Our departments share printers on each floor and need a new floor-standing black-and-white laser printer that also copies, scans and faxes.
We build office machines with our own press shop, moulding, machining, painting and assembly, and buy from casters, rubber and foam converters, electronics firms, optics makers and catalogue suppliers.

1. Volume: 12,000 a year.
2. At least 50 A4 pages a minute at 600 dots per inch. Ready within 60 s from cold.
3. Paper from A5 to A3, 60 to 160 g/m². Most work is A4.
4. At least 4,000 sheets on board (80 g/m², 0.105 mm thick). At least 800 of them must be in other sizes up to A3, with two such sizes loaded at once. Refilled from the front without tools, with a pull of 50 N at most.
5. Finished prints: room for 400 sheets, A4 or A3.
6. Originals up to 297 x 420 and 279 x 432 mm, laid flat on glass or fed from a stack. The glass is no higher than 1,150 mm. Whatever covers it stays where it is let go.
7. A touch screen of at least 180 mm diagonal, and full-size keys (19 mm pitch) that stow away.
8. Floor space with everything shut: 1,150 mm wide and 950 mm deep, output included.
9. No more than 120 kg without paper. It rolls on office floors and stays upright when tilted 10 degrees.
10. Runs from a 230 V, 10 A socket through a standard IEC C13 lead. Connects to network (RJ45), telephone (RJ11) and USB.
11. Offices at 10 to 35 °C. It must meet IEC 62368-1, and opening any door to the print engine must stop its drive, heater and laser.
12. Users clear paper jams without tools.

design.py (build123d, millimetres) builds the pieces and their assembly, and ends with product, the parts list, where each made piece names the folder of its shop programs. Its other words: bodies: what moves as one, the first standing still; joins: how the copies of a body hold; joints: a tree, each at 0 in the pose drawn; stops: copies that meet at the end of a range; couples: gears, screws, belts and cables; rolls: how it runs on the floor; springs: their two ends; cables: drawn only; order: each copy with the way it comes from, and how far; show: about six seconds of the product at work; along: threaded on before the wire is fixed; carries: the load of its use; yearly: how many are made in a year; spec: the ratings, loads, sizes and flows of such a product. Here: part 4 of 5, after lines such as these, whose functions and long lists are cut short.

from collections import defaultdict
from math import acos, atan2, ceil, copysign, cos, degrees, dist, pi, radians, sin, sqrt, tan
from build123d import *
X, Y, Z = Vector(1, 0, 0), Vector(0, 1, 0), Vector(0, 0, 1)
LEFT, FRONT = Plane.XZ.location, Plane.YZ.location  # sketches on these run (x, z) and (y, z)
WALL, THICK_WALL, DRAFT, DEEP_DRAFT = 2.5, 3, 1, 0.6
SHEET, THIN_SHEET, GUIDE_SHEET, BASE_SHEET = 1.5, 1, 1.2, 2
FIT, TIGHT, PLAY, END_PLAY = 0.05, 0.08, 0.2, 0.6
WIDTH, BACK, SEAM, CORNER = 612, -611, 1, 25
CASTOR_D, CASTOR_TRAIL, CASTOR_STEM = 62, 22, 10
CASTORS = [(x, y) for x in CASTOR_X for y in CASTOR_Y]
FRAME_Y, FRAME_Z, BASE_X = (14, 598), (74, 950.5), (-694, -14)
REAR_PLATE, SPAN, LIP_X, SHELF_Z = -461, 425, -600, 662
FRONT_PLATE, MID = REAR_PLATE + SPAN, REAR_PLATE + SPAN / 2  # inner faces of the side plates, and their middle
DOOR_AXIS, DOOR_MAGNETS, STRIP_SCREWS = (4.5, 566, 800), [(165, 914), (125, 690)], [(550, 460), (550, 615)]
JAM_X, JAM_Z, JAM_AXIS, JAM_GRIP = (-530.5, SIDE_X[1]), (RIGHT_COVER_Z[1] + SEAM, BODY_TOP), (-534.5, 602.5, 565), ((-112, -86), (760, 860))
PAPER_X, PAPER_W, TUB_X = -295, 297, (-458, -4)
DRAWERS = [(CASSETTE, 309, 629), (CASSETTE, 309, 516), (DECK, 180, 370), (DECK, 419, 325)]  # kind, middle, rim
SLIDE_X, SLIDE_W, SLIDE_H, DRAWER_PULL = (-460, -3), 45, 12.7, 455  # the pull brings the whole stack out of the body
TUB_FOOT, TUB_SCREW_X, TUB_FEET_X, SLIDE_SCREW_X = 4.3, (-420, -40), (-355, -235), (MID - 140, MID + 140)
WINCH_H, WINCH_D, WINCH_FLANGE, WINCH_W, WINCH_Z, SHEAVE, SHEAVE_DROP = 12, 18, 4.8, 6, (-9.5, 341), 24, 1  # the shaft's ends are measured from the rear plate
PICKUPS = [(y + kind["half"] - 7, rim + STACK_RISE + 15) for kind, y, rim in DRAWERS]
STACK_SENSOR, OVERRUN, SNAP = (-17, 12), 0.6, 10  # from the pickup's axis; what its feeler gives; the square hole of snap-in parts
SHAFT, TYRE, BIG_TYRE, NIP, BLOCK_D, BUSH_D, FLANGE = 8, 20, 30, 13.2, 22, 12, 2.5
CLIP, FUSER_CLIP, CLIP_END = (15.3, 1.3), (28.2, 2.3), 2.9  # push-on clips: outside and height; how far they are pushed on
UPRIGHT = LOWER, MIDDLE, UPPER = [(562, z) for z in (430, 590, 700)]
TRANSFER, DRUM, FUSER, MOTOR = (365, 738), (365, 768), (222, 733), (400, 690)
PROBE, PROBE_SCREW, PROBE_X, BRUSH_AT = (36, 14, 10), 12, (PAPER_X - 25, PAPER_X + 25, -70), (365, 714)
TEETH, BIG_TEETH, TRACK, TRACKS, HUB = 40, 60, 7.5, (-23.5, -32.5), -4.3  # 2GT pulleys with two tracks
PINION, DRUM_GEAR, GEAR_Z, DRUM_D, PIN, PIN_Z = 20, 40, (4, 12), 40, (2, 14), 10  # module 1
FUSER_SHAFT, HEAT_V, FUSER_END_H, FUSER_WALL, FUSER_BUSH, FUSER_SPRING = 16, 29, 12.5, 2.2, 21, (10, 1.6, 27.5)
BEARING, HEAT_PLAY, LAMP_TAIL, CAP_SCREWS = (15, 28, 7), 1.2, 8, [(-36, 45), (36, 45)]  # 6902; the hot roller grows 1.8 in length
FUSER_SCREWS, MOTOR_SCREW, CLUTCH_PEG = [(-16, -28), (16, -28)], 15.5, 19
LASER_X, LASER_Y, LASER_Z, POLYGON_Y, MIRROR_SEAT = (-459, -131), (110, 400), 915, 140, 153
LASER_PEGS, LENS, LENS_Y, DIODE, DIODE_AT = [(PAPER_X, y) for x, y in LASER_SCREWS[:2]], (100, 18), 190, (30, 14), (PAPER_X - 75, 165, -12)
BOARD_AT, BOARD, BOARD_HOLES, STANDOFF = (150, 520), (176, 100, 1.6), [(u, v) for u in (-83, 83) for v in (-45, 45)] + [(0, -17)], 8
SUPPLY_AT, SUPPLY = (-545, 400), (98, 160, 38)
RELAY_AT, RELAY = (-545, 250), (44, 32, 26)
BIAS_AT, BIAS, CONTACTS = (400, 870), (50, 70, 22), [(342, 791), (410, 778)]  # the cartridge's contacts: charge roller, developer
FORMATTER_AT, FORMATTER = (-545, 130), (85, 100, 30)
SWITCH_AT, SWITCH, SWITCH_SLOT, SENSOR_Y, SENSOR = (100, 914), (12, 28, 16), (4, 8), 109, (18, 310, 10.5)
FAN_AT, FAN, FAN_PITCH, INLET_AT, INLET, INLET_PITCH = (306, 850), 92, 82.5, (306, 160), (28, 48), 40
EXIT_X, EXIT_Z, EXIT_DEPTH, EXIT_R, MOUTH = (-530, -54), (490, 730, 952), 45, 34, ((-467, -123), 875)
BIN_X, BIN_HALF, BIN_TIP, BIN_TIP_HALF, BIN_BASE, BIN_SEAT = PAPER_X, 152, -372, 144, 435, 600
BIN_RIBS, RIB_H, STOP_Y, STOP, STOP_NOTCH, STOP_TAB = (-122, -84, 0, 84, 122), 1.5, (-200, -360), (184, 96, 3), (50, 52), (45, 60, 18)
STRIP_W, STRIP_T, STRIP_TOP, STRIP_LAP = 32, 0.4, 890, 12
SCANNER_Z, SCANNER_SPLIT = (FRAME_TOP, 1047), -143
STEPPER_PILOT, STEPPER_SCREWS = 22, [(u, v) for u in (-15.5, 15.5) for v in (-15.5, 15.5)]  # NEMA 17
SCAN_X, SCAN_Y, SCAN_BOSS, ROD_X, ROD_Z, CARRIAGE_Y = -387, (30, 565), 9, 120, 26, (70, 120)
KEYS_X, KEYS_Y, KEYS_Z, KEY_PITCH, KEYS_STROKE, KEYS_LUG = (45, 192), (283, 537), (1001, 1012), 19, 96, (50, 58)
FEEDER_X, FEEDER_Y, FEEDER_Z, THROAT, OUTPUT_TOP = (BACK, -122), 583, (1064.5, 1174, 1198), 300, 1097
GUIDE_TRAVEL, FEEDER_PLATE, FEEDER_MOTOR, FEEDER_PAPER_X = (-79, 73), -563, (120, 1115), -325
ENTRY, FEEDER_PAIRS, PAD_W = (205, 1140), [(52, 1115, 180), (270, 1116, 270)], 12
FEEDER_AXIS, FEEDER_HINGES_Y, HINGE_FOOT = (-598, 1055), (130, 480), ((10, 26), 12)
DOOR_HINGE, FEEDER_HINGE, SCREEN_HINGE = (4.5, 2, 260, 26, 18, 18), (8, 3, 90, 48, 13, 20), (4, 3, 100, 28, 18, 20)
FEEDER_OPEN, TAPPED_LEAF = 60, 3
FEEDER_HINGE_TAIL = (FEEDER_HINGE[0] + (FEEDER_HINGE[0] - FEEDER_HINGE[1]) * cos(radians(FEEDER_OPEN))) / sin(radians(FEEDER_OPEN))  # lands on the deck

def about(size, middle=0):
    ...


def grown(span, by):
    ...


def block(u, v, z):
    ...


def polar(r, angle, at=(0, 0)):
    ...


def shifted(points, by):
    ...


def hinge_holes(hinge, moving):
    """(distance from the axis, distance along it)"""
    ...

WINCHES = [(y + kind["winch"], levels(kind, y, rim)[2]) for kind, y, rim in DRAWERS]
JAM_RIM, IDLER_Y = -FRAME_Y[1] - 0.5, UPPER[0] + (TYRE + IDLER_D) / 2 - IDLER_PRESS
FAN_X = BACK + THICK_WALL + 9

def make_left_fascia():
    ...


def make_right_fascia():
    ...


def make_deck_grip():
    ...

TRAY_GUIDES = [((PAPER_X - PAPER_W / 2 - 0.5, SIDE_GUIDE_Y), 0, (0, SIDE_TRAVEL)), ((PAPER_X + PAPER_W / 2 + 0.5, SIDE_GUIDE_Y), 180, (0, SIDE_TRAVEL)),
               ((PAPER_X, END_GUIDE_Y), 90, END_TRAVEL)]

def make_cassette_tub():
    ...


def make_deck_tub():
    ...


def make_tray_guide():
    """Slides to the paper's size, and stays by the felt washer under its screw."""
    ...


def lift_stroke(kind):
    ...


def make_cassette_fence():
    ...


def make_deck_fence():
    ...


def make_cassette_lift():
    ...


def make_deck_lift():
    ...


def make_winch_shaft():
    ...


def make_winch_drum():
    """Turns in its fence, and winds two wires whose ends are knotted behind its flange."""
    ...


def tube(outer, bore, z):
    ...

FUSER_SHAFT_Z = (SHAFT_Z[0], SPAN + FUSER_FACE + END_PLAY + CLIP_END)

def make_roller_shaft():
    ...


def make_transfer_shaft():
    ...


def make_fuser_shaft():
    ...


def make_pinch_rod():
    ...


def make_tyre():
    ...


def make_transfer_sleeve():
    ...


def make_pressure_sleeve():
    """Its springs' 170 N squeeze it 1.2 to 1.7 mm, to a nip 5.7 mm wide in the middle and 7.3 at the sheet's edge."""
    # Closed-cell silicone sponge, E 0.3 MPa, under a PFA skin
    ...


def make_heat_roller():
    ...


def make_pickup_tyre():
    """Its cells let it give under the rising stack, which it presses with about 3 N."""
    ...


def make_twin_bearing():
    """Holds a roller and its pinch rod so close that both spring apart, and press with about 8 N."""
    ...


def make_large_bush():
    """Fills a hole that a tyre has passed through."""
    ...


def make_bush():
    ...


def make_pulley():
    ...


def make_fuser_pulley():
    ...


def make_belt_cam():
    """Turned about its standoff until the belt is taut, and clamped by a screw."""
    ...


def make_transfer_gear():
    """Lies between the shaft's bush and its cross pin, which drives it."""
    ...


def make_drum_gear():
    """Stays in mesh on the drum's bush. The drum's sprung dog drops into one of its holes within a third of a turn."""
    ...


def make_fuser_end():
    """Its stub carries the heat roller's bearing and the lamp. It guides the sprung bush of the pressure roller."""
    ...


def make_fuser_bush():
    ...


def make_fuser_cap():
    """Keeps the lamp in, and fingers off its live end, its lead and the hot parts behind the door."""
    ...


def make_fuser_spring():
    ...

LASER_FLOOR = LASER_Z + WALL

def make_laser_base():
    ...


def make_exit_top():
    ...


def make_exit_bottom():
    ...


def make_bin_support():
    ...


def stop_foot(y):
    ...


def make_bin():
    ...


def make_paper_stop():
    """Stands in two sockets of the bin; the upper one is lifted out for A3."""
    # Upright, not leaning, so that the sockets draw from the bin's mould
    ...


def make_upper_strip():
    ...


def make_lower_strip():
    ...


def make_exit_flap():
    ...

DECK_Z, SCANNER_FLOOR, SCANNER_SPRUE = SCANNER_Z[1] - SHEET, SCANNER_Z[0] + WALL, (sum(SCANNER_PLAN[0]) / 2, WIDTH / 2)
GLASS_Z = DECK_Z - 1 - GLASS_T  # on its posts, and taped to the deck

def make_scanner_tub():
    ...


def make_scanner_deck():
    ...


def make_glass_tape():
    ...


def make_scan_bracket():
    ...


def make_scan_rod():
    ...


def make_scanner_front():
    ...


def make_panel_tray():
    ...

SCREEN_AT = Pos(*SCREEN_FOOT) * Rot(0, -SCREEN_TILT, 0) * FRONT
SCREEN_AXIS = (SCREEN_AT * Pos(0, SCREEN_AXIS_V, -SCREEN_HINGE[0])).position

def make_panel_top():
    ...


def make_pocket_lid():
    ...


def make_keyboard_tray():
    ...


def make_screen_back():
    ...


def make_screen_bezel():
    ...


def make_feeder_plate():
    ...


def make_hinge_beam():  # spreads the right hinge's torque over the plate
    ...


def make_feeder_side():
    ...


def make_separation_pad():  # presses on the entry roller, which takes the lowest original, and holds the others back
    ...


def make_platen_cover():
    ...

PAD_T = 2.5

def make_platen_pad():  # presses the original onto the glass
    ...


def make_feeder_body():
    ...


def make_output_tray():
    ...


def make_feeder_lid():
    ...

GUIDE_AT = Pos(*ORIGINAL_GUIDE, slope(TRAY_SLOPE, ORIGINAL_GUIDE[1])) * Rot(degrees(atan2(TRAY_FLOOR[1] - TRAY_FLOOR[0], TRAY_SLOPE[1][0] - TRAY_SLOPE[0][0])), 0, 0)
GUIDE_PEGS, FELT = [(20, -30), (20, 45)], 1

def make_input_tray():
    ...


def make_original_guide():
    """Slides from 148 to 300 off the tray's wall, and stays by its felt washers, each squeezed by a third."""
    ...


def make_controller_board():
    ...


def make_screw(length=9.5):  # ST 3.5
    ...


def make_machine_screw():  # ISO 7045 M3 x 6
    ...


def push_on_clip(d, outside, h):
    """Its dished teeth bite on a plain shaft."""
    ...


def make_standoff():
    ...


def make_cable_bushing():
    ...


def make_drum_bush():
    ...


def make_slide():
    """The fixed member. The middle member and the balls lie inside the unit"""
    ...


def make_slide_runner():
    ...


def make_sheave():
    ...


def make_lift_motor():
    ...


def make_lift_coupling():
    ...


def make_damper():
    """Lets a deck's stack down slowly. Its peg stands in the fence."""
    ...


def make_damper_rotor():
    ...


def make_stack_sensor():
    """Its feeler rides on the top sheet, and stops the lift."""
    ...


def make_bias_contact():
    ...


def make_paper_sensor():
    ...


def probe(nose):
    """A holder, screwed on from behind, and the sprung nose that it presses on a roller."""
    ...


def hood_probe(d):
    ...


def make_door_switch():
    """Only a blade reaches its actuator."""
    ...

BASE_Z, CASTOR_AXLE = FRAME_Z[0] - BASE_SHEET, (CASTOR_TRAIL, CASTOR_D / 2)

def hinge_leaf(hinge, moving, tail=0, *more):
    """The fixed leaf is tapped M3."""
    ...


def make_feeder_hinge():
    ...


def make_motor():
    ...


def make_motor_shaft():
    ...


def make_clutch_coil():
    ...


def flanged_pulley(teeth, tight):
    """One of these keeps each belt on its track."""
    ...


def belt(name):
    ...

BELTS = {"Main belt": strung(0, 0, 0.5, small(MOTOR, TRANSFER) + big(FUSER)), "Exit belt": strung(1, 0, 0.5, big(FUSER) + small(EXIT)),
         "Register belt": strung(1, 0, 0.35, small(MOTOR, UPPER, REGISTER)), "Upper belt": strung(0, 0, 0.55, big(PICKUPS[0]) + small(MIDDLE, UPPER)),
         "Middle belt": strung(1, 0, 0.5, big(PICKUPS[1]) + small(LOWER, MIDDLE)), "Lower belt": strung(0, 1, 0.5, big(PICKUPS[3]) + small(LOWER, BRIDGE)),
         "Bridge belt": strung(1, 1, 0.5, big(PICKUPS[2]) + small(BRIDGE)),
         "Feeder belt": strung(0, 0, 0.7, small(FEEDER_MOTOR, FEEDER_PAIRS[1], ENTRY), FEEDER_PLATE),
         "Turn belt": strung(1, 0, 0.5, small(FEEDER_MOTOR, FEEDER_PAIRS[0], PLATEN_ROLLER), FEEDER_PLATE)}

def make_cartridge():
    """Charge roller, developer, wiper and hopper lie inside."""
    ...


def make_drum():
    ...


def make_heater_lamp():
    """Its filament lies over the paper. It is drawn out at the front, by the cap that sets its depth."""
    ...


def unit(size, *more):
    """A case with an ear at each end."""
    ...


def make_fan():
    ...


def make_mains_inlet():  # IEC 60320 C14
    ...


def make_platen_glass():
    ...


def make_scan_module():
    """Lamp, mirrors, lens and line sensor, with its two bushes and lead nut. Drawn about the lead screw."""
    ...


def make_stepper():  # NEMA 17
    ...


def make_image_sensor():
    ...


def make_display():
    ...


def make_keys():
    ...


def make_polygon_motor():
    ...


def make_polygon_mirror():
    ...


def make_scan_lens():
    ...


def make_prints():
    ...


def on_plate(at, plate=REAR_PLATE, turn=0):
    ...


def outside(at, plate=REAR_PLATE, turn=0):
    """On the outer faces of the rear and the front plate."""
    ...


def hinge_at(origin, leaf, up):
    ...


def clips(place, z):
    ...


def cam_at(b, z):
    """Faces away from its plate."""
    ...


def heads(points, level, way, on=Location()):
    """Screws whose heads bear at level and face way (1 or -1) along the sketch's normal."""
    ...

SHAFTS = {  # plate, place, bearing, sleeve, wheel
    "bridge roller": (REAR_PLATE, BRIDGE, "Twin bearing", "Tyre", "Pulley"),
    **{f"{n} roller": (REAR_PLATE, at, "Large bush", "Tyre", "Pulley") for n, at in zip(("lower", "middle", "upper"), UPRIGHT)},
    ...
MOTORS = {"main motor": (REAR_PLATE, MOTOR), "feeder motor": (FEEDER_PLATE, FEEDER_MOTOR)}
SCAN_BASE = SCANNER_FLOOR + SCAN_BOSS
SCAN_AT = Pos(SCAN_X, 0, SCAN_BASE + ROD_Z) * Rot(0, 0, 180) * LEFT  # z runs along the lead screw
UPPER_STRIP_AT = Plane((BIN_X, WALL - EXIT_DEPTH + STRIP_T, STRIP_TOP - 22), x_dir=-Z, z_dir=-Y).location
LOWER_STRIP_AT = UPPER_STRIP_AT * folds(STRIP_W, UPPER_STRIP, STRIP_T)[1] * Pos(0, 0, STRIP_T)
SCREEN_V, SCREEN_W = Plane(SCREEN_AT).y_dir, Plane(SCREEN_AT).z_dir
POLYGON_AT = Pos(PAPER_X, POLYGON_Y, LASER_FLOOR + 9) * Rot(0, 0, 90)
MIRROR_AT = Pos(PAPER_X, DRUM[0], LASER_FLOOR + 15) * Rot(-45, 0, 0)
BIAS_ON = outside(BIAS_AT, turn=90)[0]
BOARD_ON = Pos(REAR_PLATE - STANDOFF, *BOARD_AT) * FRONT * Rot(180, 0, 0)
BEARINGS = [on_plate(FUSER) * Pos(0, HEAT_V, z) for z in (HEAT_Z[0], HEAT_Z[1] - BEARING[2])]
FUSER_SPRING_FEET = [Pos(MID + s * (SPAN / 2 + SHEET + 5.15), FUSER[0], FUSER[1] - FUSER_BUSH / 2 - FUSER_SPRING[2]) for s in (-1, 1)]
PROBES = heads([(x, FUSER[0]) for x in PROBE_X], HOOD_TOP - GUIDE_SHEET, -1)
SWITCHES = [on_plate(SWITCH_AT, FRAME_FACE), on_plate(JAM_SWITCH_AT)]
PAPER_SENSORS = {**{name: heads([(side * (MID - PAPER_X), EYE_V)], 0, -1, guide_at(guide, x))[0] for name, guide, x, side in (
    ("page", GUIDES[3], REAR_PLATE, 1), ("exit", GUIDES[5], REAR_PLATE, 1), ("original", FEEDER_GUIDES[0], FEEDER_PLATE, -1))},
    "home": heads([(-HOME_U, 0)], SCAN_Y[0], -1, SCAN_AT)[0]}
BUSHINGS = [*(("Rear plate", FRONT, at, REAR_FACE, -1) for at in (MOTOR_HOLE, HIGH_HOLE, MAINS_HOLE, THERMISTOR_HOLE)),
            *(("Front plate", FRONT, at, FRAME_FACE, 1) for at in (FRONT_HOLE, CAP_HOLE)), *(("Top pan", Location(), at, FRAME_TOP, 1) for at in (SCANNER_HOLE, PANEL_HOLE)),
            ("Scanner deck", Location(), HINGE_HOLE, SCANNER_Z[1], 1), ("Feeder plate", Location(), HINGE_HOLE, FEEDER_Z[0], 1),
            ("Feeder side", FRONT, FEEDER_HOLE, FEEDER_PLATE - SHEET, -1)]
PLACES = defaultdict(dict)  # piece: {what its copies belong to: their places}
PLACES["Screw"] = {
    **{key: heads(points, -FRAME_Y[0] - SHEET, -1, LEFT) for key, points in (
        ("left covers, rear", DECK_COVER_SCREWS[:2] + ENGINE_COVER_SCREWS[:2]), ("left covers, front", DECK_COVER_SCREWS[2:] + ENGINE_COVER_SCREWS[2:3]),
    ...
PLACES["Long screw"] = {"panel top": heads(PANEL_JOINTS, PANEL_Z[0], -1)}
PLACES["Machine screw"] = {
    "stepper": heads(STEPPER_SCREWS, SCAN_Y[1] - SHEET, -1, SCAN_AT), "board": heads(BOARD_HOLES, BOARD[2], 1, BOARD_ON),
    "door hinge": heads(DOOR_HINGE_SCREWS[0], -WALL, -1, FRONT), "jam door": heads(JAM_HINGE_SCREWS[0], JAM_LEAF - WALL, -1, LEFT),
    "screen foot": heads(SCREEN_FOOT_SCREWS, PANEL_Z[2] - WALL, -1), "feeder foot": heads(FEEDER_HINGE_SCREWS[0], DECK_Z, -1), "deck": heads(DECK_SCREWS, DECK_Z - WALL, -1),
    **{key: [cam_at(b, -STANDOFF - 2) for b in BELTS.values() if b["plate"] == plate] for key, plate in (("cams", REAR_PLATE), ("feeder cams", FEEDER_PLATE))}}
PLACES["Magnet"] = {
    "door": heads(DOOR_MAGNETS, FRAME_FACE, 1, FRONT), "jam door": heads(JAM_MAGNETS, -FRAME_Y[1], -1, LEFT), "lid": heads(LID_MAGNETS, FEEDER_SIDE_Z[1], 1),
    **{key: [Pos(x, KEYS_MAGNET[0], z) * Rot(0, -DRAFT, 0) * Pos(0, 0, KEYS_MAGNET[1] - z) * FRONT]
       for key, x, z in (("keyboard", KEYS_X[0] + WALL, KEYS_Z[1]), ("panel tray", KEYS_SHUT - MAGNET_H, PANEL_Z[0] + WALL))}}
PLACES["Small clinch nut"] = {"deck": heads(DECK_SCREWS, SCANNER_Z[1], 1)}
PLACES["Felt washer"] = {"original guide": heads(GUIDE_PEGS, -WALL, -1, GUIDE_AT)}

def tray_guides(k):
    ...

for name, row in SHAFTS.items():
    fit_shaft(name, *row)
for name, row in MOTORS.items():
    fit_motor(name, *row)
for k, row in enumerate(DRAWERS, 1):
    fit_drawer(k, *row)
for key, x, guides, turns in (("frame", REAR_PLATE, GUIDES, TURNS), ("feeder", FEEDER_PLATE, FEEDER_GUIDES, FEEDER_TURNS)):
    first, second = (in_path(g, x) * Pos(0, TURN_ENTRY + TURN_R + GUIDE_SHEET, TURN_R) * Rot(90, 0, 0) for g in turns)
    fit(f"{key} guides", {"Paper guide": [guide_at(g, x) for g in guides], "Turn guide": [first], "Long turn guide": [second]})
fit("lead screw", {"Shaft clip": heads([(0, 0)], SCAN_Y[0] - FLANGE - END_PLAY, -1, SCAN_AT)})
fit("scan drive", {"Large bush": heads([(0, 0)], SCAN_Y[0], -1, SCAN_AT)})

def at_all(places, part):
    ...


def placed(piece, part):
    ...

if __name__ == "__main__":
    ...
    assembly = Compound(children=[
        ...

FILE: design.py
        FRONT * make_left_fascia(),  # Left fascia
        FRONT * make_right_fascia(),  # Right fascia
        FRONT * make_deck_grip(),  # Deck grip
        *placed("Cassette tub", make_cassette_tub()),  # Cassette tub
        *placed("Deck tub", make_deck_tub()),  # Deck tub
        *placed("Cassette fence", make_cassette_fence()),  # Cassette fence
        *placed("Deck fence", make_deck_fence()),  # Deck fence
        *placed("Cassette lift", make_cassette_lift()),  # Cassette lift
        *placed("Deck lift", make_deck_lift()),  # Deck lift
        *placed("Tray guide", make_tray_guide()),  # Tray guide
        *placed("Slide", make_slide()),  # Slide
        *placed("Slide runner", make_slide_runner()),  # Slide runner
        *placed("Sheave", make_sheave()),  # Sheave
        *placed("Winch shaft", make_winch_shaft()),  # Winch shaft

        *placed("Winch drum", make_winch_drum()),  # Winch drum
        *placed("Damper", make_damper()),  # Damper
        *placed("Damper rotor", make_damper_rotor()),  # Damper rotor
        *placed("Lift motor", make_lift_motor()),  # Lift motor
        *placed("Lift coupling", make_lift_coupling()),  # Lift coupling
        *at_all(map(on_plate, shifted(PICKUPS, STACK_SENSOR)), make_stack_sensor()),  # Stack sensor
        *at_all(PAPER_SENSORS.values(), make_paper_sensor()),  # Paper sensor
        *placed("Roller shaft", make_roller_shaft()),  # Roller shaft
        *placed("Tyre", make_tyre()),  # Tyre
        *placed("Pinch rod", make_pinch_rod()),  # Pinch rod
        *placed("Twin bearing", make_twin_bearing()),  # Twin bearing
        *placed("Bush", make_bush()),  # Bush
        *placed("Large bush", make_large_bush()),  # Large bush
        *placed("Shaft clip", push_on_clip(SHAFT, *CLIP)),  # Shaft clip
        *placed("Pickup tyre", make_pickup_tyre()),  # Pickup tyre
        *placed("Pulley", make_pulley()),  # Pulley
        *placed("Flanged pulley", flanged_pulley(TEETH, 0.03)),  # Flanged pulley
        *at_all([cam_at(b, -SHEET) for b in BELTS.values()], make_belt_cam()),  # Belt cam
        *placed("Pickup clutch", flanged_pulley(BIG_TEETH, TIGHT)),  # Pickup clutch
        *placed("Pickup clutch coil", make_clutch_coil()),  # Pickup clutch coil
        *placed("Register clutch", flanged_pulley(TEETH, TIGHT)),  # Register clutch
        *placed("Register clutch coil", make_clutch_coil()),  # Register clutch coil
        *placed("Feeder clutch", flanged_pulley(TEETH, TIGHT)),  # Feeder clutch
        *placed("Feeder clutch coil", make_clutch_coil()),  # Feeder clutch coil
        *placed("Motor", make_motor()),  # Motor
        *placed("Motor shaft", make_motor_shaft()),  # Motor shaft
        on_plate((0, 0)) * belt("Main belt"),  # Main belt
        on_plate((0, 0)) * belt("Exit belt"),  # Exit belt
        on_plate((0, 0)) * belt("Register belt"),  # Register belt
        on_plate((0, 0)) * belt("Upper belt"),  # Upper belt
        on_plate((0, 0)) * belt("Middle belt"),  # Middle belt
        on_plate((0, 0)) * belt("Lower belt"),  # Lower belt
        on_plate((0, 0)) * belt("Bridge belt"),  # Bridge belt
        on_plate((0, 0), FEEDER_PLATE) * belt("Feeder belt"),  # Feeder belt
        on_plate((0, 0), FEEDER_PLATE) * belt("Turn belt"),  # Turn belt
        *placed("Transfer shaft", make_transfer_shaft()),  # Transfer shaft
        on_plate(TRANSFER) * Pos(-PIN[1] / 2, 0, PIN_Z) * FRONT * tube(PIN[0], 0, (0, PIN[1])),  # Cross pin
        *placed("Transfer sleeve", make_transfer_sleeve()),  # Transfer sleeve
        *placed("Platen sleeve", make_transfer_sleeve()),  # Platen sleeve
        on_plate(TRANSFER) * make_transfer_gear(),  # Transfer gear
        on_plate(DRUM) * make_cartridge(),  # Toner cartridge
        on_plate(DRUM) * make_drum(),  # Drum
        on_plate(DRUM) * make_drum_gear(),  # Drum gear
        on_plate(DRUM) * make_drum_bush(),  # Drum bush
        *at_all(map(on_plate, CONTACTS), make_bias_contact()),  # Bias contact
        on_plate(BRUSH_AT, FRONT_PLATE) * Rot(0, 180, 0) * probe(block(about(6), (0, TRANSFER[1] - SHAFT / 2 - BRUSH_AT[1]), (5, 9))),  # Transfer contact
        on_plate(FUSER) * make_fuser_shaft(),  # Fuser shaft
        on_plate(FUSER) * make_pressure_sleeve(),  # Pressure sleeve
        on_plate(FUSER) * make_fuser_pulley(),  # Fuser pulley
        *at_all(clips(on_plate(FUSER), FUSER_SHAFT_Z), push_on_clip(FUSER_SHAFT, *FUSER_CLIP)),  # Fuser clip
        *at_all(BEARINGS, tube(19.2, BEARING[0], (0, BEARING[2]))),  # Inner ring
        *at_all(BEARINGS, tube(BEARING[1], 19.3, (0, BEARING[2]))),  # Outer ring
        on_plate(FUSER) * Pos(0, HEAT_V) * make_heat_roller(),  # Heat roller
        on_plate(FUSER) * Pos(0, HEAT_V) * make_heater_lamp(),  # Heater lamp
        *at_all([outside(FUSER)[0] * Rot(0, 0, 180), outside(FUSER)[1]], make_fuser_end()),  # Fuser end
        *at_all(outside(FUSER), make_fuser_bush()),  # Fuser bush

        *at_all(FUSER_SPRING_FEET, make_fuser_spring()),  # Fuser spring
        outside(FUSER)[1] * make_fuser_cap(),  # Fuser cap
        PROBES[0] * hood_probe(12),  # Thermal cut-out
        PROBES[1] * hood_probe(6),  # Thermistor
        PROBES[2] * hood_probe(5),  # Earthing brush
        Location() * make_laser_base(),  # Laser base
        POLYGON_AT * make_polygon_motor(),  # Polygon motor
        POLYGON_AT * make_polygon_mirror(),  # Polygon mirror
        Pos(PAPER_X, LENS_Y, LASER_FLOOR) * make_scan_lens(),  # Scan lens
        MIRROR_AT * block(about(2 * MIRROR_SEAT + 6), about(14), (0, 3)),  # Fold mirror
        Pos(*DIODE_AT[:2], LASER_FLOOR) * Rot(0, 0, DIODE_AT[2]) * block(*map(about, DIODE), (0, 22)),  # Laser diode
        LEFT * make_exit_top(),  # Exit housing top
        LEFT * make_exit_bottom(),  # Exit housing bottom
        Location() * make_bin_support(),  # Bin support
        Location() * make_bin(),  # Output bin
        *at_all([Pos(BIN_X, y + STOP[2], stop_foot(y)) * LEFT for y in STOP_Y], make_paper_stop()),  # Paper stop
        UPPER_STRIP_AT * make_upper_strip(),  # Upper strip
        LOWER_STRIP_AT * make_lower_strip(),  # Lower strip
        *at_all([Pos(BIN_X + u, WALL - EXIT_DEPTH + STRIP_T, MOUTH[1]) * LEFT for u in (-39, 39)], make_exit_flap()),  # Exit flap
        Location() * make_prints(),  # Prints
        Location() * make_scanner_tub(),  # Scanner tub
        Pos(0, 0, DECK_Z) * make_scanner_deck(),  # Scanner deck
        Pos(0, 0, DECK_Z - 1) * make_glass_tape(),  # Glass tape
        Pos(0, 0, GLASS_Z) * make_platen_glass(),  # Platen glass
        *at_all([Pos(SCAN_X, y, SCAN_BASE) * Rot(0, 0, a) for y, a in zip(SCAN_Y, (0, 180))], make_scan_bracket()),  # Scan bracket
        *at_all([SCAN_AT * Pos(u, 0) for u in (-ROD_X, ROD_X)], make_scan_rod()),  # Scan rod
        SCAN_AT * make_scan_module(),  # Scan module
        SCAN_AT * Pos(0, 0, SCAN_Y[1]) * make_stepper(),  # Scan stepper
        SCAN_AT * tube(SHAFT, 0, (SCAN_Y[0] - 6, SCAN_Y[1] + 11.9)),  # Lead screw
        Location() * make_scanner_front(),  # Scanner front
        Location() * make_panel_tray(),  # Panel tray
        Location() * make_panel_top(),  # Panel top
        Location() * make_pocket_lid(),  # Pocket lid
        Location() * make_keyboard_tray(),  # Keyboard tray
        Location() * make_keys(),  # Keys
        SCREEN_AT * make_screen_back(),  # Screen back
        SCREEN_AT * make_screen_bezel(),  # Screen bezel
        SCREEN_AT * make_display(),  # Display
        hinge_at(SCREEN_AXIS, -X, Z) * hinge_leaf(SCREEN_HINGE, 0),  # Screen hinge
        hinge_at(SCREEN_AXIS, SCREEN_V, SCREEN_W) * hinge_leaf(SCREEN_HINGE, 1),  # Screen hinge leaf
        *at_all([hinge_at((FEEDER_AXIS[0], y, FEEDER_AXIS[1]), X, Z) for y in FEEDER_HINGES_Y], make_feeder_hinge()),  # Feeder hinge
        *at_all([hinge_at((FEEDER_AXIS[0], y, FEEDER_AXIS[1]), X, Z) for y in FEEDER_HINGES_Y], hinge_leaf(FEEDER_HINGE, 1, FEEDER_HINGE_TAIL)),  # Feeder hinge leaf
        Pos(0, 0, FEEDER_Z[0] - SHEET) * make_feeder_plate(),  # Feeder plate
        Pos(0, 0, FEEDER_Z[0]) * make_hinge_beam(),  # Hinge beam
        *at_all([Pos(x, 0, 0) * FRONT for x in (FEEDER_PLATE - SHEET, FEEDER_PLATE + SPAN)], make_feeder_side()),  # Feeder side
        Pos(FEEDER_PAPER_X, SENSOR_Y, FEEDER_Z[0]) * make_image_sensor(),  # Image sensor
        Location() * make_platen_cover(),  # Platen cover
        Pos(0, 0, SCANNER_Z[1] - PAD_T) * make_platen_pad(),  # Platen pad
        Location() * make_feeder_body(),  # Feeder body
        *at_all([on_plate(ENTRY, FEEDER_PAPER_X + u - PAD_W / 2) for u in (-25, 25)], make_separation_pad()),  # Separation pad
        Location() * make_output_tray(),  # Feeder output tray
        Location() * make_feeder_lid(),  # Feeder lid
        Location() * make_input_tray(),  # Input tray
        GUIDE_AT * make_original_guide(),  # Original guide
        *placed("Felt washer", tube(9, 3.6, (0, FELT))),  # Felt washer
        BOARD_ON * make_controller_board(),  # Controller board
        *at_all(heads(BOARD_HOLES, -STANDOFF, 1, BOARD_ON) + [cam_at(b, 0) for b in BELTS.values()], make_standoff()),  # Standoff
        *at_all([heads([at], level, way, on)[0] for sheet, on, at, level, way in BUSHINGS], make_cable_bushing()),  # Cable bushing
        Pos(*SUPPLY_AT, FRAME_Z[0]) * unit(SUPPLY),  # Power supply
        Pos(*RELAY_AT, FRAME_Z[0]) * unit(RELAY),  # Heater relay
        BIAS_ON * unit(BIAS),  # Bias supply
        Pos(*FORMATTER_AT, FRAME_Z[0]) * unit(FORMATTER),  # Formatter
        *at_all(SWITCHES, make_door_switch()),  # Door switch
        on_plate(FAN_AT, FAN_X) * make_fan(),  # Fan
        on_plate(INLET_AT, BACK) * make_mains_inlet(),  # Mains inlet
        *placed("Screw", make_screw()),  # Screw
        *placed("Long screw", make_screw(38)),  # Long screw
        *placed("Machine screw", make_machine_screw()),  # Machine screw
    ])


# ---------------------------------------------------------------- product

def copies(name, numbers):
    return [f"{name}-{k}" for k in numbers]


def one(*names):
    return [f"{name}-1" for name in names]


def parts(*owners, of=PLACES):
    """The names of the copies that belong to these owners."""
    return [f"{piece}-{k}" for piece in ([of] if isinstance(of, str) else of)
            for k, owner in enumerate((owner for owner, places in PLACES[piece].items() for _ in places), 1) if owner in owners]


def part(owner, piece):
    return parts(owner, of=piece)[0]


SCREWS = ("Screw", "Long screw", "Machine screw")


def put(names, way=None, travel=60, **more):
    names = [names] if isinstance(names, str) else names
    return {"put": [n if n[-1].isdigit() or n[0] == "@" else f"{n}-1" for n in names], **({"from": way, "travel": travel} if way else {}), **more}


def drive_in(owner, *moves):
    """Along the screws' axis, after the moves that bring them there."""
    piece = next(n for n in SCREWS if owner in PLACES[n])
    return put(parts(owner, of=piece), path=[Plane(PLACES[piece][owner][0]).z_dir * (40 if piece == "Long screw" else 12), *moves])


def group(name, *steps):
    return {"group": name, "steps": list(steps)}


def made(material, finish, *names, **more):
    return {n: {"folder": n.lower().replace(" ", "_"), "material": material, "finish": finish, **more} for n in names}


def bought(what, finish, material, grams, *names, **more):
    return {n: {"bought": what, "finish": finish, "material": material, "grams": grams, **more} for n in names}


def thread(male, d, pitch, z, at=(0, 0)):
    return {"male": male, "d": d, "pitch": pitch, "from": [*at, z[0]], "to": [*at, z[1]]}


def tapped(hinge):
    return [{**thread(False, 3, 0.5, (0, 0)), "from": [u, -hinge[0], v], "to": [u, TAPPED_LEAF - hinge[0], v]} for u, v in hinge_holes(hinge, 0)]


def hinge(name, on, at, axis=X, **more):
    return {"name": name, "type": "hinge", "on": on, "moves": name, "at": at, "axis": axis, **more}


def slide(name, on, at, axis, travel, **more):
    return {"name": name, "type": "slide", "on": on, "moves": name, "at": at, "axis": axis, "range": travel, **more}


BLACK, GREY, STEEL = "#2b2b2d plastic", "#cfcfd1 plastic", "zinc steel"
SLIDE = "three-member full-extension ball slide 457 x 45 mm, 455 mm travel, with end stop and release lever"
COVER, GALVANISED, SHAFT_STEEL = "PC-ABS V0", "galvanised steel DX51D", "stainless steel 303"
pieces = {
    **made(GALVANISED, STEEL, "Base pan", "Castor beam", "Front plate", "Rear plate", "Shelf", "Top pan", "Rail", "Slide rail", "Paper guide", "Turn guide",
           "Long turn guide", "Feed guide", "Fuser hood", "Tray guide", "Cassette fence", "Deck fence", "Cassette lift", "Deck lift", "Scan bracket", "Feeder plate", "Hinge beam", "Feeder side"),
    **made("steel DC01", "#2b2b2d paint", "Scanner deck"), **made("steel DC01", "#4a4a4d paint", "Faceplate"),
    **made(COVER, BLACK, "Deck cover", "Engine cover", "Right cover", "Jam door", "Rear cover", "Plinth", "Deck column", "Cassette column", "Engine column", "Right column",
           "Kick strip", "Door", "Cassette grip", "Deck grip", "Exit housing top", "Exit housing bottom", "Bin support", "Scanner tub", "Scanner front",
           "Panel tray", "Panel top", "Pocket lid", "Keyboard tray", "Screen back", "Screen bezel", "Platen cover", "Feeder body", "Feeder output tray",
           "Feeder lid", "Input tray", "Laser base"),
    **made(COVER, GREY, "Door skin", "Cassette fascia", "Left fascia", "Right fascia", "Front strip"),
    **made("ABS", BLACK, "Cassette tub", "Deck tub", "Paper stop", "Original guide"), **made("ABS", "#4a4a4d plastic", "Output bin"),
    **made("acetal (POM)", "white plastic", "Twin bearing", "Bush", "Large bush", "Pulley", "Belt cam", "Transfer gear", "Drum gear", "Winch drum", "Idler"),
    **made("PPS-GF40", "#3a3028 plastic", "Fuser end", "Fuser bush"), **made("PA6-GF30", "black plastic", "Fuser pulley"),
    **made("PBT-GF30 V0", "black plastic", "Fuser cap"), **made("spring steel", "steel", "Idler spring", flexible=True),
    **made(SHAFT_STEEL, "stainless steel", "Roller shaft", "Transfer shaft", "Fuser shaft", "Pinch rod", "Idler axle", "Winch shaft", "Scan rod"),
    **made("stainless steel 304", "stainless steel", "Stripper"),
    **made("rubber EPDM", "black rubber", "Tyre", "Pickup tyre"), **made("silicone", "#b5533c plastic", "Pressure sleeve"),
    **made("foam", "black rubber", "Transfer sleeve"),  # a conductive grade, which carries the transfer bias
    **made("foam", "black rubber", "Glass tape", "Tray pad", "Separation pad"), **made("foam", "white plastic", "Platen pad"),
    **made("foam", "white plastic", "Platen sleeve", folder="transfer_sleeve"),
    **made("aluminium 5052-H32", "dark grey paint", "Heat roller"),  # its coat is PTFE
    **made("spring steel", "steel", "Fuser spring"), **made("FR4", "green plastic", "Controller board"),
    **made("PET", "#48484a plastic", "Upper strip", "Lower strip", flexible=True), **made("PET", "#8c8c8e plastic", "Exit flap", flexible=True),
    "Screw": {"bought": "TAPPING 3.5x9.5", "finish": "blackened steel"}, "Long screw": {"bought": "TAPPING 3.5x38", "finish": "blackened steel"},
    **{n: {"bought": size} for n, size in {
        "Clinch nut": "CLINCH M4", "Small clinch nut": "CLINCH M3", "Standoff": "STANDOFF M3x8", "Earth stud": "STUD M4x10", "Earth nut": "ISO4032 M4",
        "Cross pin": "ISO2338 2x14", "Machine screw": "ISO7045 M3x6", "Magnet": "MAGNET 10x3"}.items()},
    **bought("push-on retaining clip 8 mm", "blackened steel", "spring steel", 0.3, "Shaft clip"),
    **bought("push-on retaining clip 16 mm", "blackened steel", "spring steel", 1.1, "Fuser clip"),
    **bought("toothed lock washer DIN 6797 M4", "steel", "steel", 0.2, "Toothed washer"),
    **bought("felt washer 3.6 x 9 x 1.5", "#2b2b2d plastic", "felt", 0.1, "Felt washer"),
    **bought("flanged bush 8 x 12 x 14.5", "bronze", "sintered bronze", 7, "Drum bush"),
    **bought("shielded ball bearing 15 x 28 x 7, C4, grease for 230 C", "steel", "steel", 8, "Inner ring", "Outer ring"),
    **bought("twin-track 2GT pulley 40 teeth with flanges, D-bore 8 mm", "aluminium", "aluminium", 22, "Flanged pulley"),
    **bought("weld nut DIN 929 M10", "steel", "steel", 9, "Weld nut", threads=[thread(False, CASTOR_STEM, 1.5, (0, 8))]),
    **bought("twin-wheel castor 62 mm with brake, stem M10, 50 kg", BLACK, "PA6", 90, "Castor", threads=[thread(True, CASTOR_STEM, 1.5, (BASE_Z, BASE_Z + 14))]),
    **bought("twin-wheel castor 62 mm with brake, stem M10, 50 kg", BLACK, "PA6", 80, "Castor wheels"),
    **bought("knurled thumbscrew M4 x 8", "chrome", "steel", 5, "Thumbscrew", threads=[thread(True, 4, 0.7, (0, -8))]),
    **bought("snap bushing 14 mm", "black plastic", "PA6", 1, "Cable bushing"),
    **bought("green indicator LED 5 mm", "#9bc53d plastic", "PC", 1, "Status lamp"),
    **{n: bought(f"snap-in socket {kind} for 1.5 mm panels", "black plastic", "PA6", 4, n)[n]
       for n, kind in (("USB socket", "USB-A"), ("Host socket", "USB-B"), ("Network socket", "RJ45"), ("Fax socket", "RJ11"))},
    **bought("snap-in socket USB-A for 2.5 mm panels", "black plastic", "PA6", 4, "Panel USB socket"),
    **{n: bought(what, "black paint", "steel", grams, n, **more)[n] for name, sizes, weights, what in (
        ("Door hinge", DOOR_HINGE, (115, 125), "flush hinge 260 mm with stops at 0 and 100 degrees"),
        ("Screen hinge", SCREEN_HINGE, (42, 52), "torque hinge 100 mm 1.5 Nm with stops"),
        ("Feeder hinge", FEEDER_HINGE, (245, 140), "counterbalanced torque hinge 90 mm 15 Nm with plug-in foot and stop at 60 degrees"))
       for n, grams, more in zip((name, f"{name} leaf"), weights, ({"threads": tapped(sizes)}, {}))},
    **bought("brushless gear motor 24 V 30 W 250 rpm with driver", "steel", "steel", 320, "Motor",
             threads=[thread(False, 3, 0.5, (0, 7), (s * MOTOR_SCREW, 0)) for s in (-1, 1)]),
    **bought("brushless gear motor 24 V 30 W 250 rpm with driver", "steel", "steel", 20, "Motor shaft"),

    **{n: bought(f"electromagnetic clutch 24 V 2 W with flanged 2GT pulley {teeth} teeth", *made_of, n)[n]
       for name, teeth in (("Pickup clutch", BIG_TEETH), ("Register clutch", TEETH), ("Feeder clutch", TEETH))
       for n, made_of in ((name, ("white plastic", "acetal (POM)", 25)), (f"{name} coil", ("steel", "steel", 40)))},
    **bought(SLIDE, STEEL, "steel", 330, "Slide"),
    **bought(SLIDE, STEEL, "steel", 130, "Slide runner", threads=[thread(False, 3, 0.5, (5.9, SLIDE_H), (x, 0)) for x in TUB_SCREW_X]),
    **bought("worm gear motor 24 V 4 W 2 Nm 12 rpm, with a sprung D-socket that switches it on", "black plastic", "PBT-GF30 V0", 110, "Lift motor"),
    **bought("worm gear motor 24 V 4 W 2 Nm 12 rpm, with a sprung D-socket that switches it on", "steel", "steel", 25, "Lift coupling"),
    **bought("rotary oil damper 22 mm, 0.04 Nm at 20 rpm, D-bore 8 mm, with torque arm", STEEL, "steel", 16, "Damper"),
    **bought("rotary oil damper 22 mm, 0.04 Nm at 20 rpm, D-bore 8 mm, with torque arm", "white plastic", "acetal (POM)", 2, "Damper rotor"),
    **bought("wire sheave 24 mm on a ball bearing, with clinch stud", "white plastic", "acetal (POM)", 6, "Sheave"),
    **bought("snap-in limit switch 24 V 1 A with feeler", "black plastic", "PBT-GF30 V0", 12, "Stack sensor"),
    **bought("reflective photo sensor 5 V with locating nose and adhesive face", "black plastic", "PC", 2, "Paper sensor"),
    **bought("snap-in spring contact 3 kV", "black plastic", "PBT-GF30 V0", 3, "Bias contact"),
    **bought("sprung carbon brush in insulating holder 3 kV", "black plastic", "PBT-GF30 V0", 8, "Transfer contact"),
    **bought("sprung carbon brush in aluminium holder", "aluminium", "aluminium", 15, "Earthing brush"),
    **{n: bought(f"timing belt 2GT 6 x {b['length']}", "black rubber", "rubber CR", 5, n)[n] for n, b in BELTS.items()},
    **bought("A3 toner cartridge with drum", "black plastic", "HIPS", 3200, "Toner cartridge"),
    **bought("A3 toner cartridge with drum", "#1f8a5b plastic", "aluminium", 250, "Drum"),
    **bought("halogen heater lamp 230 V 800 W, 310 mm lit", "clear", "glass", 45, "Heater lamp"),
    **bought("thermal cut-out 230 V 10 A 210 C in ceramic holder", "white plastic", "ceramic", 20, "Thermal cut-out"),
    **bought("NTC thermistor 100 k 300 C on a sprung pad, in ceramic holder", "white plastic", "ceramic", 15, "Thermistor"),
    **bought("polygon scanner motor 24 V 31,000 rpm 6 facets with driver", "aluminium", "aluminium", 25, "Polygon motor", "Polygon mirror"),
    **bought("f-theta scan lens 100 mm", "clear", "acrylic", 35, "Scan lens"), **bought("front-surface mirror 312 x 14 x 3", "chrome", "glass", 33, "Fold mirror"),
    **bought("twin-beam laser diode module 785 nm 5 V with collimator, beam detector and driver", "aluminium", "aluminium", 20, "Laser diode"),
    **bought("stack of 500 printed sheets", "white plastic", "paper", 2200, "Prints", prop=True),
    **bought("toughened glass 4 mm", "clear", "glass", 1640, "Platen glass"),
    **bought("CCD scan module A3 600 dpi 24 V with lead nut", "black plastic", "PC", 700, "Scan module", threads=[thread(False, SHAFT, 8, grown(CARRIAGE_Y, -4))]),
    **bought("stepper NEMA 17 24 V with driver and lead screw Tr8x8", "steel", "steel", 290, "Scan stepper",
             threads=[thread(False, 3, 0.5, (0, 7), at) for at in STEPPER_SCREWS]),
    **bought("stepper NEMA 17 24 V with driver and lead screw Tr8x8", "steel", "steel", 180, "Lead screw", threads=[thread(True, SHAFT, 8, (SCAN_Y[0] + 5.5, SCAN_Y[1] - 3))]),
    **bought("contact image sensor A3 600 dpi 5 V", "black plastic", "PC", 80, "Image sensor"),
    **bought("touch display 8 inch 5 V with LED backlight", "#a9c4ee plastic", "glass", 220, "Display"),
    **bought("USB keyboard module with scissor keys", "#3a3a3d plastic", "ABS", 140, "Keys"),
    **bought("enclosed power supply 230 V to 24 V 150 W with mounting feet", "aluminium", "aluminium", 500, "Power supply"),
    **bought("solid-state relay 230 V 10 A, 24 V input", "black plastic", "PBT-GF30 V0", 90, "Heater relay"),
    **bought("potted bias module 24 V in, three outputs: -1.2 kV, -400 V and 2 kV, 0.1 mA", "black plastic", "PBT-GF30 V0", 110, "Bias supply"),
    **bought("embedded computer 24 V 15 W with disk, network and fax", "steel", "steel", 350, "Formatter"),
    **bought("blade-operated interlock switch 24 V 5 A", "black plastic", "PBT-GF30 V0", 8, "Door switch"),
    **bought("fan 92 mm 24 V 2 W", "black plastic", "PBT-GF30 V0", 90, "Fan"),
    **bought("mains inlet IEC 60320 C14 230 V 10 A with switch and fuse", "black plastic", "PA6 V0", 30, "Mains inlet")}

DRIVES = {"Main belt": ("main motor", "transfer roller", "pressure roller"), "Exit belt": ("pressure roller", "exit roller"),
          "Register belt": ("main motor", "upper roller", "register roller"), "Upper belt": ("upper roller", "middle roller", "pickup 1"),
          "Middle belt": ("middle roller", "lower roller", "pickup 2"), "Lower belt": ("lower roller", "bridge roller", "pickup 4"),
          "Bridge belt": ("bridge roller", "pickup 3"), "Feeder belt": ("feeder motor", "entry roller", "delivery roller"),
          "Turn belt": ("feeder motor", "turn roller", "platen roller")}
WHEEL = {"pressure roller": "Fuser pulley-1", **{n: part(n, "Flanged pulley") for n in MOTORS}, **{n: part(n, row[4]) for n, row in SHAFTS.items()}}
PINCHED, IDLERS = [n for n, row in SHAFTS.items() if row[2] == "Twin bearing"], list(enumerate(("lower roller", "middle roller", "upper roller"), 1))
ENGINE_SHAFTS, FEEDER_SHAFTS = ([n for n, row in SHAFTS.items() if row[0] == x] for x in (REAR_PLATE, FEEDER_PLATE))
CARRIAGE_TRAVEL = [SCAN_Y[0] + SHEET - CARRIAGE_Y[0], SCAN_Y[1] - SHEET - CARRIAGE_Y[1]]
STANDOFFS, FEEDER_STANDOFFS = copies("Standoff", range(1, 13)), copies("Standoff", (13, 14))
WIRE_D = 0.6  # 7 x 7 stainless rope; the deck's two lie side by side on their drum
WINCH_RATIO = pi * (WINCH_D + WIRE_D) / 360
host = lambda plate: "feeder" if plate == FEEDER_PLATE else "frame"
both = lambda name: copies(name, (1, 2))
lift_turn = lambda k: lift_stroke(DRAWERS[k - 1][0]) / WINCH_RATIO

# The castors' swivels, the sheaves and the fuser bushes' sprung slides have no joints of their own
bodies = {
    "frame": one("Base pan"), "door": one("Door", "Door skin", "Door hinge leaf") + parts("door"),
    "jam door": ["Jam door-1", "Door hinge-2", *copies("Idler spring", (1, 2, 3)), *copies("Idler axle", (1, 2, 3)), *parts("jam door", "idlers")],
    "cartridge": one("Toner cartridge"), "drum": one("Drum"), "drum gear": one("Drum gear"),
    "keyboard": one("Keyboard tray", "Keys") + parts("keyboard"), "screen": one("Screen back", "Screen bezel", "Display", "Screen hinge leaf") + parts("screen"),
    "feeder": one("Feeder plate", "Hinge beam", "Image sensor", "Platen cover", "Platen pad", "Feeder body", "Feeder output tray", "Feeder lid",
                  "Input tray", "Feeder belt", "Turn belt", "Feeder clutch coil")
    + both("Feeder side") + both("Feeder hinge leaf") + both("Separation pad") + ["Paper sensor-3"] + copies("Cable bushing", (10, 11))
    + copies("Belt cam", (8, 9)) + FEEDER_STANDOFFS
    + parts("feeder guides", "feeder hinges", "sensor", "output tray", "platen cover", "feeder body", "input tray", "feeder motor case", "feeder cams", "lid",
            *(f"{n} bearings" for n in FEEDER_SHAFTS)),
    "original guide": one("Original guide") + parts("original guide"), "carriage": one("Scan module"), "lead screw": one("Lead screw") + parts("lead screw"),
    "polygon": one("Polygon mirror"), "heat roller": one("Heat roller") + both("Outer ring"),
    "pressure roller": one("Fuser shaft", "Pressure sleeve", "Fuser pulley") + both("Fuser clip"),
    **{n: parts(n) for n in [*MOTORS, *SHAFTS, *(f"{n} pinch" for n in PINCHED)]},
    **{f"idler {k}": [f"Idler-{k}"] for k, _ in IDLERS}, **{f"wheel {k}": [f"Castor wheels-{k}"] for k in (1, 2, 3, 4)}}
bodies["transfer roller"] += one("Transfer gear", "Cross pin")
DOOR_SHUT, JAM_SHUT = [part("door", "Magnet"), "Front plate-1"], [part("jam door", "Magnet"), "Front plate-1"]
joints = [
    hinge("door", "frame", DOOR_AXIS, Z, range=[0, 100], holds_by=DOOR_SHUT), hinge("jam door", "frame", JAM_AXIS, Z, range=[0, 100], holds_by=JAM_SHUT),
    slide("cartridge", "frame", (FRONT_PLATE, *DRUM), X, [0, 450], comes_out=True, after={"door": 100}),
    hinge("drum", "cartridge", (MID, *DRUM)), hinge("drum gear", "frame", (REAR_PLATE, *DRUM)),
    slide("keyboard", "frame", (KEYS_X[0], sum(KEYS_Y) / 2, KEYS_Z[0]), X, [-KEYS_STROKE, 0]),
    hinge("screen", "frame", SCREEN_AXIS, -Y, range=[0, 45], holds_by=one("Screen hinge", "Screen hinge leaf")),
    hinge("feeder", "frame", (FEEDER_AXIS[0], WIDTH / 2, FEEDER_AXIS[1]), -Y, range=[0, FEEDER_OPEN], holds_by=one("Feeder hinge", "Feeder hinge leaf")),
    slide("carriage", "frame", SCAN_AT.position, Y, CARRIAGE_TRAVEL), hinge("lead screw", "frame", SCAN_AT.position, Y, range=[-45 * y for y in CARRIAGE_TRAVEL[::-1]]),
    slide("original guide", "feeder", GUIDE_AT.position, X, GUIDE_TRAVEL, holds_by=one("Felt washer", "Input tray")),
    hinge("polygon", "frame", POLYGON_AT.position, Z), hinge("pressure roller", "frame", (MID, *FUSER)), hinge("heat roller", "frame", (MID, FUSER[0], FUSER[1] + HEAT_V)),
    *(hinge(n, host(x), (x, *at[:2])) for n, (x, at, *_) in (MOTORS | SHAFTS).items()),
    *(hinge(f"{n} pinch", host(x), (x, *polar(NIP, radians(at[2]), at))) for n, (x, at, *_) in SHAFTS.items() if n in PINCHED),
    *(hinge(f"idler {k}", "jam door", (PAPER_X, IDLER_Y, z)) for k, (y, z) in enumerate(UPRIGHT, 1)),
    *(hinge(f"wheel {k}", "frame", (x + CASTOR_TRAIL, y, CASTOR_D / 2), Y) for k, (x, y) in enumerate(CASTORS, 1))]
stops = [("keyboard", at, one("Keyboard tray", "Panel tray")) for at in (-KEYS_STROKE, 0)] + [
    ("original guide", at, [part("original guide", "Screw"), "Input tray-1"]) for at in GUIDE_TRAVEL] + [
    ("carriage", at, ["Scan module-1", f"Scan bracket-{k}"]) for k, at in enumerate(CARRIAGE_TRAVEL, 1)] + [
    ("door", 0, DOOR_SHUT), ("jam door", 0, one("Jam door", "Front plate")), ("feeder", 0, one("Platen cover", "Scanner deck")),
    ("feeder", FEEDER_OPEN, one("Feeder hinge leaf", "Scanner deck")), ("cartridge", 0, one("Toner cartridge", "Rear plate"))]
couples = [  # as with every clutch engaged
    *({"follows": n, "drive": first, "between": [WHEEL[n], WHEEL[first]], "belt": f"{name}-1"} for name, (first, *rest) in DRIVES.items() for n in rest),
    *({"follows": f"{n} pinch", "drive": n, "between": [part(f"{n} pinch", "Pinch rod"), part(n, "Tyre")], "friction": True} for n in PINCHED),
    *({"follows": f"idler {k}", "drive": n, "between": [f"Idler-{k}", part(n, "Tyre")], "friction": True} for k, n in IDLERS),
    {"follows": "heat roller", "drive": "pressure roller", "between": one("Heat roller", "Pressure sleeve"), "friction": True},
    {"follows": "drum gear", "drive": "transfer roller", "ratio": -PINION / DRUM_GEAR, "between": one("Drum gear", "Transfer gear")},
    {"follows": "drum", "drive": "drum gear", "ratio": 1, "between": one("Drum", "Drum gear")},
    {"follows": "carriage", "drive": "lead screw", "ratio": -8 / 360, "between": one("Scan module", "Lead screw")}]
WELDED = (both("Rail") + copies("Slide rail", range(1, 9)) + parts("frame guides") + copies("Feed guide", (1, 2, 3)) + one("Fuser hood", "Stripper", "Shelf"))
BEAMS, SOCKETS = both("Castor beam"), both("USB socket") + one("Host socket", "Network socket", "Fax socket")
joins = [
    # spot welds on the flanges, tack welds on the guides' tabs, projection welds under the nuts
    *([n, plate, "weld"] for n in WELDED + BEAMS + one("Base pan", "Top pan") for plate in one("Rear plate", "Front plate")),
    *([n, side, "weld"] for n in parts("feeder guides") + one("Feeder plate") for side in both("Feeder side")),
    *([n, "Base pan-1", "weld"] for n in BEAMS), one("Hinge beam", "Feeder plate") + ["weld"], *([f"Weld nut-{k + 1}", BEAMS[k % 2], "weld"] for k in range(4)),
    # clinched or pressed into sheet
    *([n, "Rear plate-1", "press"] for n in both("Clinch nut") + STANDOFFS + one("Drum bush")), one("Earth stud", "Base pan") + ["press"],
    *([n, "Feeder side-1", "press"] for n in FEEDER_STANDOFFS), *([n, "Scanner deck-1", "press"] for n in parts("deck", of="Small clinch nut")),
    # sleeves are stretched on; pulleys and the gear are a light press, driven by a flat or pin; clips keep the pulleys on
    *([n, next(s for s in bodies[b] if "shaft-" in s), "clamp" if "clip" in n else "press"] for b in [*SHAFTS, *MOTORS, "pressure roller"]
      for n in bodies[b] if "shaft-" not in n and n != "Cross pin-1"),
    [part("lead screw", "Shaft clip"), "Lead screw-1", "clamp"], *([n, "Heat roller-1", "crimp"] for n in both("Outer ring")),
    *([n, "Faceplate-1", "snap"] for n in SOCKETS), one("Panel USB socket", "Panel top") + ["snap"],
    *([n, "Rear plate-1", "snap"] for n in copies("Stack sensor", (1, 2, 3, 4)) + both("Bias contact")),
    *([f"Cable bushing-{k}", f"{b[0]}-1", "snap"] for k, b in enumerate(BUSHINGS, 1)),
    *([n, f"{piece}-1", "glue"] for owner, piece in (("door", "Door"), ("jam door", "Jam door"), ("lid", "Feeder lid"), ("keyboard", "Keyboard tray"), ("panel tray", "Panel tray"))
      for n in parts(owner, of="Magnet")),
    *([n, side, "magnet"] for n, side in zip(parts("lid"), both("Feeder side"))), *([n, "Feeder body-1", "glue"] for n in both("Separation pad")),
    *([f"Paper sensor-{k}", n, "glue"] for k, n in enumerate(("Paper guide-4", "Paper guide-6", part("feeder guides", "Paper guide"), "Scan bracket-1"), 1)),
    *([f"Tray pad-{k}", n, "glue"] for k, n in enumerate(("Feed guide-1", "Feed guide-2", "Paper guide-1", "Feed guide-3"), 1)),
    # the fold mirror lies on its two seats; a 2 mm bead of soft silicone over each end holds it and lets the base expand
    *(one(*pair) + ["glue"] for pair in (("Door skin", "Door"), ("Status lamp", "Engine column"), ("Upper strip", "Exit housing top"), ("Lower strip", "Upper strip"),
                                         ("Platen pad", "Platen cover"), ("Glass tape", "Scanner deck"), ("Platen glass", "Glass tape"), ("Keys", "Keyboard tray"),
                                         ("Display", "Screen bezel"), ("Scan lens", "Laser base"), ("Laser diode", "Laser base"), ("Fold mirror", "Laser base"))),
    *([n, "Exit housing top-1", "glue"] for n in both("Exit flap")),
    # the stops stand loose in their sockets, and the lid lies in its pocket
    *([n, "Output bin-1", "rests"] for n in both("Paper stop") + one("Prints")), one("Pocket lid", "Panel top") + ["rests"]]
FRONTS = [["Cassette fascia-1", "Cassette grip-1"], ["Cassette fascia-2", "Cassette grip-2"], one("Left fascia", "Deck grip"), one("Right fascia")]
drawer_steps = []
for k, ((kind, y, rim), fronts) in enumerate(zip(DRAWERS, FRONTS), 1):
    drawer, lift, winch, motor, fences = (f"{n} {k}" for n in ("drawer", "lift", "winch", "lift motor", "fences"))
    box, magnet, plate = part(drawer, ("Cassette tub", "Deck tub")), part(drawer, "Magnet"), parts(lift)[0]
    sides, nuts, sheaves = (parts(fences, of=n) for n in (("Cassette fence", "Deck fence"), "Small clinch nut", "Sheave"))
    axle, drums, keepers, runners = part(winch, "Winch shaft"), parts(winch, of="Winch drum"), parts(winch, of="Shaft clip"), parts(f"runners {k}", of="Slide runner")
    shut, turn, damper = [magnet, "Front plate-1"], [0, lift_turn(k)], parts(drawer, winch, of=("Damper", "Damper rotor"))
    bodies |= {drawer: fronts + parts(drawer, fences, f"runners {k}"), **{n: parts(n) for n in (lift, winch, motor, *tray_guides(k))}}
    joints += [slide(drawer, "frame", (FRONT_PLATE, y, rim), X, [0, DRAWER_PULL], holds_by=shut), slide(lift, drawer, (PAPER_X, y, rim), Z, [0, lift_stroke(kind)]),
               hinge(winch, drawer, (PAPER_X, *WINCHES[k - 1]), range=turn),
               hinge(motor, "frame", (REAR_PLATE, *WINCHES[k - 1]), range=turn, holds_by=[f"Lift motor-{k}", f"Lift coupling-{k}"])]
    stops += [(drawer, 0, shut), (lift, 0, [plate, box]), (lift, lift_stroke(kind), [plate, f"Stack sensor-{k}"])]
    couples += [{"follows": winch, "drive": motor, "ratio": 1, "between": [axle, f"Lift coupling-{k}"]},
                {"follows": lift, "drive": winch, "ratio": WINCH_RATIO, "cable": True}]
    joins += [[magnet, fronts[0], "glue"], *([n, axle, "clamp"] for n in keepers), *([n, side, "press"] for j, side in enumerate(sides) for n in (nuts[j], *sheaves[2 * j:2 * j + 2]))]
    guide_steps = []
    for name, (at, facing, travel) in zip(tray_guides(k), TRAY_GUIDES):
        guide, clinch, felt, screw = (part(name, n) for n in ("Tray guide", "Small clinch nut", "Felt washer", "Machine screw"))
        joints += [slide(name, drawer, (at[0], y + at[1], rim - kind["depth"]), (*polar(1, radians(facing)), 0), travel, holds_by=[felt, box])]
        stops += [(name, end, [screw, box]) for end in travel]
        joins += [[clinch, guide, "press"]]
        guide_steps += [group(name, put(guide), put(clinch, Z, 10)), put(f"@{name}", Z, 90), put(felt, -Z, 10), drive_in(name)]
    drawer_steps += [*(group(side, put(side), put(nuts[j], Z, 10), put(sheaves[2 * j:2 * j + 2] + [drums[j]], way, 10)) for j, (side, way) in enumerate(zip(sides, (-X, X)))),
                     group(lift, put(plate), put(f"@{sides[0]}", -X, 30), put(f"@{sides[1]}", X, 30)),
                     group(drawer, put(fronts[0]), put(magnet, -X), put(box, -X), *(put(n, X) for n in fronts[1:]), drive_in(drawer), put(runners, -Z), drive_in(f"runners {k}"),
                           *guide_steps, put(f"@{lift}", Z, 230), drive_in(fences), put(axle, -X, 360), put(keepers[0], -X, 30),
                           *[put(damper, X, 30)] * bool(damper), put(keepers[1], X, 30)),
                     put(f"@{drawer}", X, 500)]


def from_behind(name, along):
    """Along a shaft, and round the rear plate's lips."""
    return [X * -along, Y * copysign(30, WIDTH / 2 - SHAFTS[name][1][0]), X * -120]


def roller_steps(names):
    """Shafts with their tyres are threaded in from the front, or laid into slots; the bearings follow from both sides."""
    steps, slots = [], {"entry roller": [Z * 60], "transfer roller": [X * 40, Z * 45, X * 480]}
    for name in names:
        way = slots.get(name, [X * 40, (Y + Z) * -35, X * 480] if "pickup" in name else [X * 520])
        more = [put("Cross pin", Y, 20), put("Transfer gear", -X)] * (name == "transfer roller")
        steps += [group(name, put(part(name, ("Roller shaft", "Transfer shaft"))), put(part(name, SHAFTS[name][3]), X, 400), *more), put(f"@{name}", path=way)]
    rear, front = zip(*(parts(f"{n} bearings") for n in names))
    steps += [put(bearing, path=from_behind(n, 45)) for n, bearing in zip(names, rear)]
    return steps + [put(parts(*(f"{n} pinch" for n in names)), X, 460), put(front, X, 20), put(parts(*names, of="Shaft clip")[1::2], X, 10)]


def belt_steps(x, motor, names, cams, owner):
    """Flanged wheels first. The inner belts are hung on them, the plain pulleys pushed in under those, and the outer belts slipped on.
    The cams come last, and tension them all."""
    hang = lambda track: [put(n, in_place="wound") for n, b in BELTS.items() if (b["plate"], b["track"]) == (x, track)]  # bent by hand
    plain = [n for n in names if SHAFTS[n][4] == "Pulley"]
    return [put(WHEEL[motor], -X), *(put([WHEEL[n], *parts(f"{n} coil")], path=from_behind(n, 40)) for n in names if n not in plain), *hang(0),
            put([WHEEL[n] for n in plain] + ["Fuser pulley"] * (x == REAR_PLATE), path=[X * -40, Y * -10, X * -120]), *hang(1),
            *(put(part(n, "Shaft clip"), path=from_behind(n, 10)) for n in names), put(part(motor, "Shaft clip"), -X),
            put(copies("Belt cam", cams), path=[X * -40, Y * -40, X * -120]), drive_in(owner)]
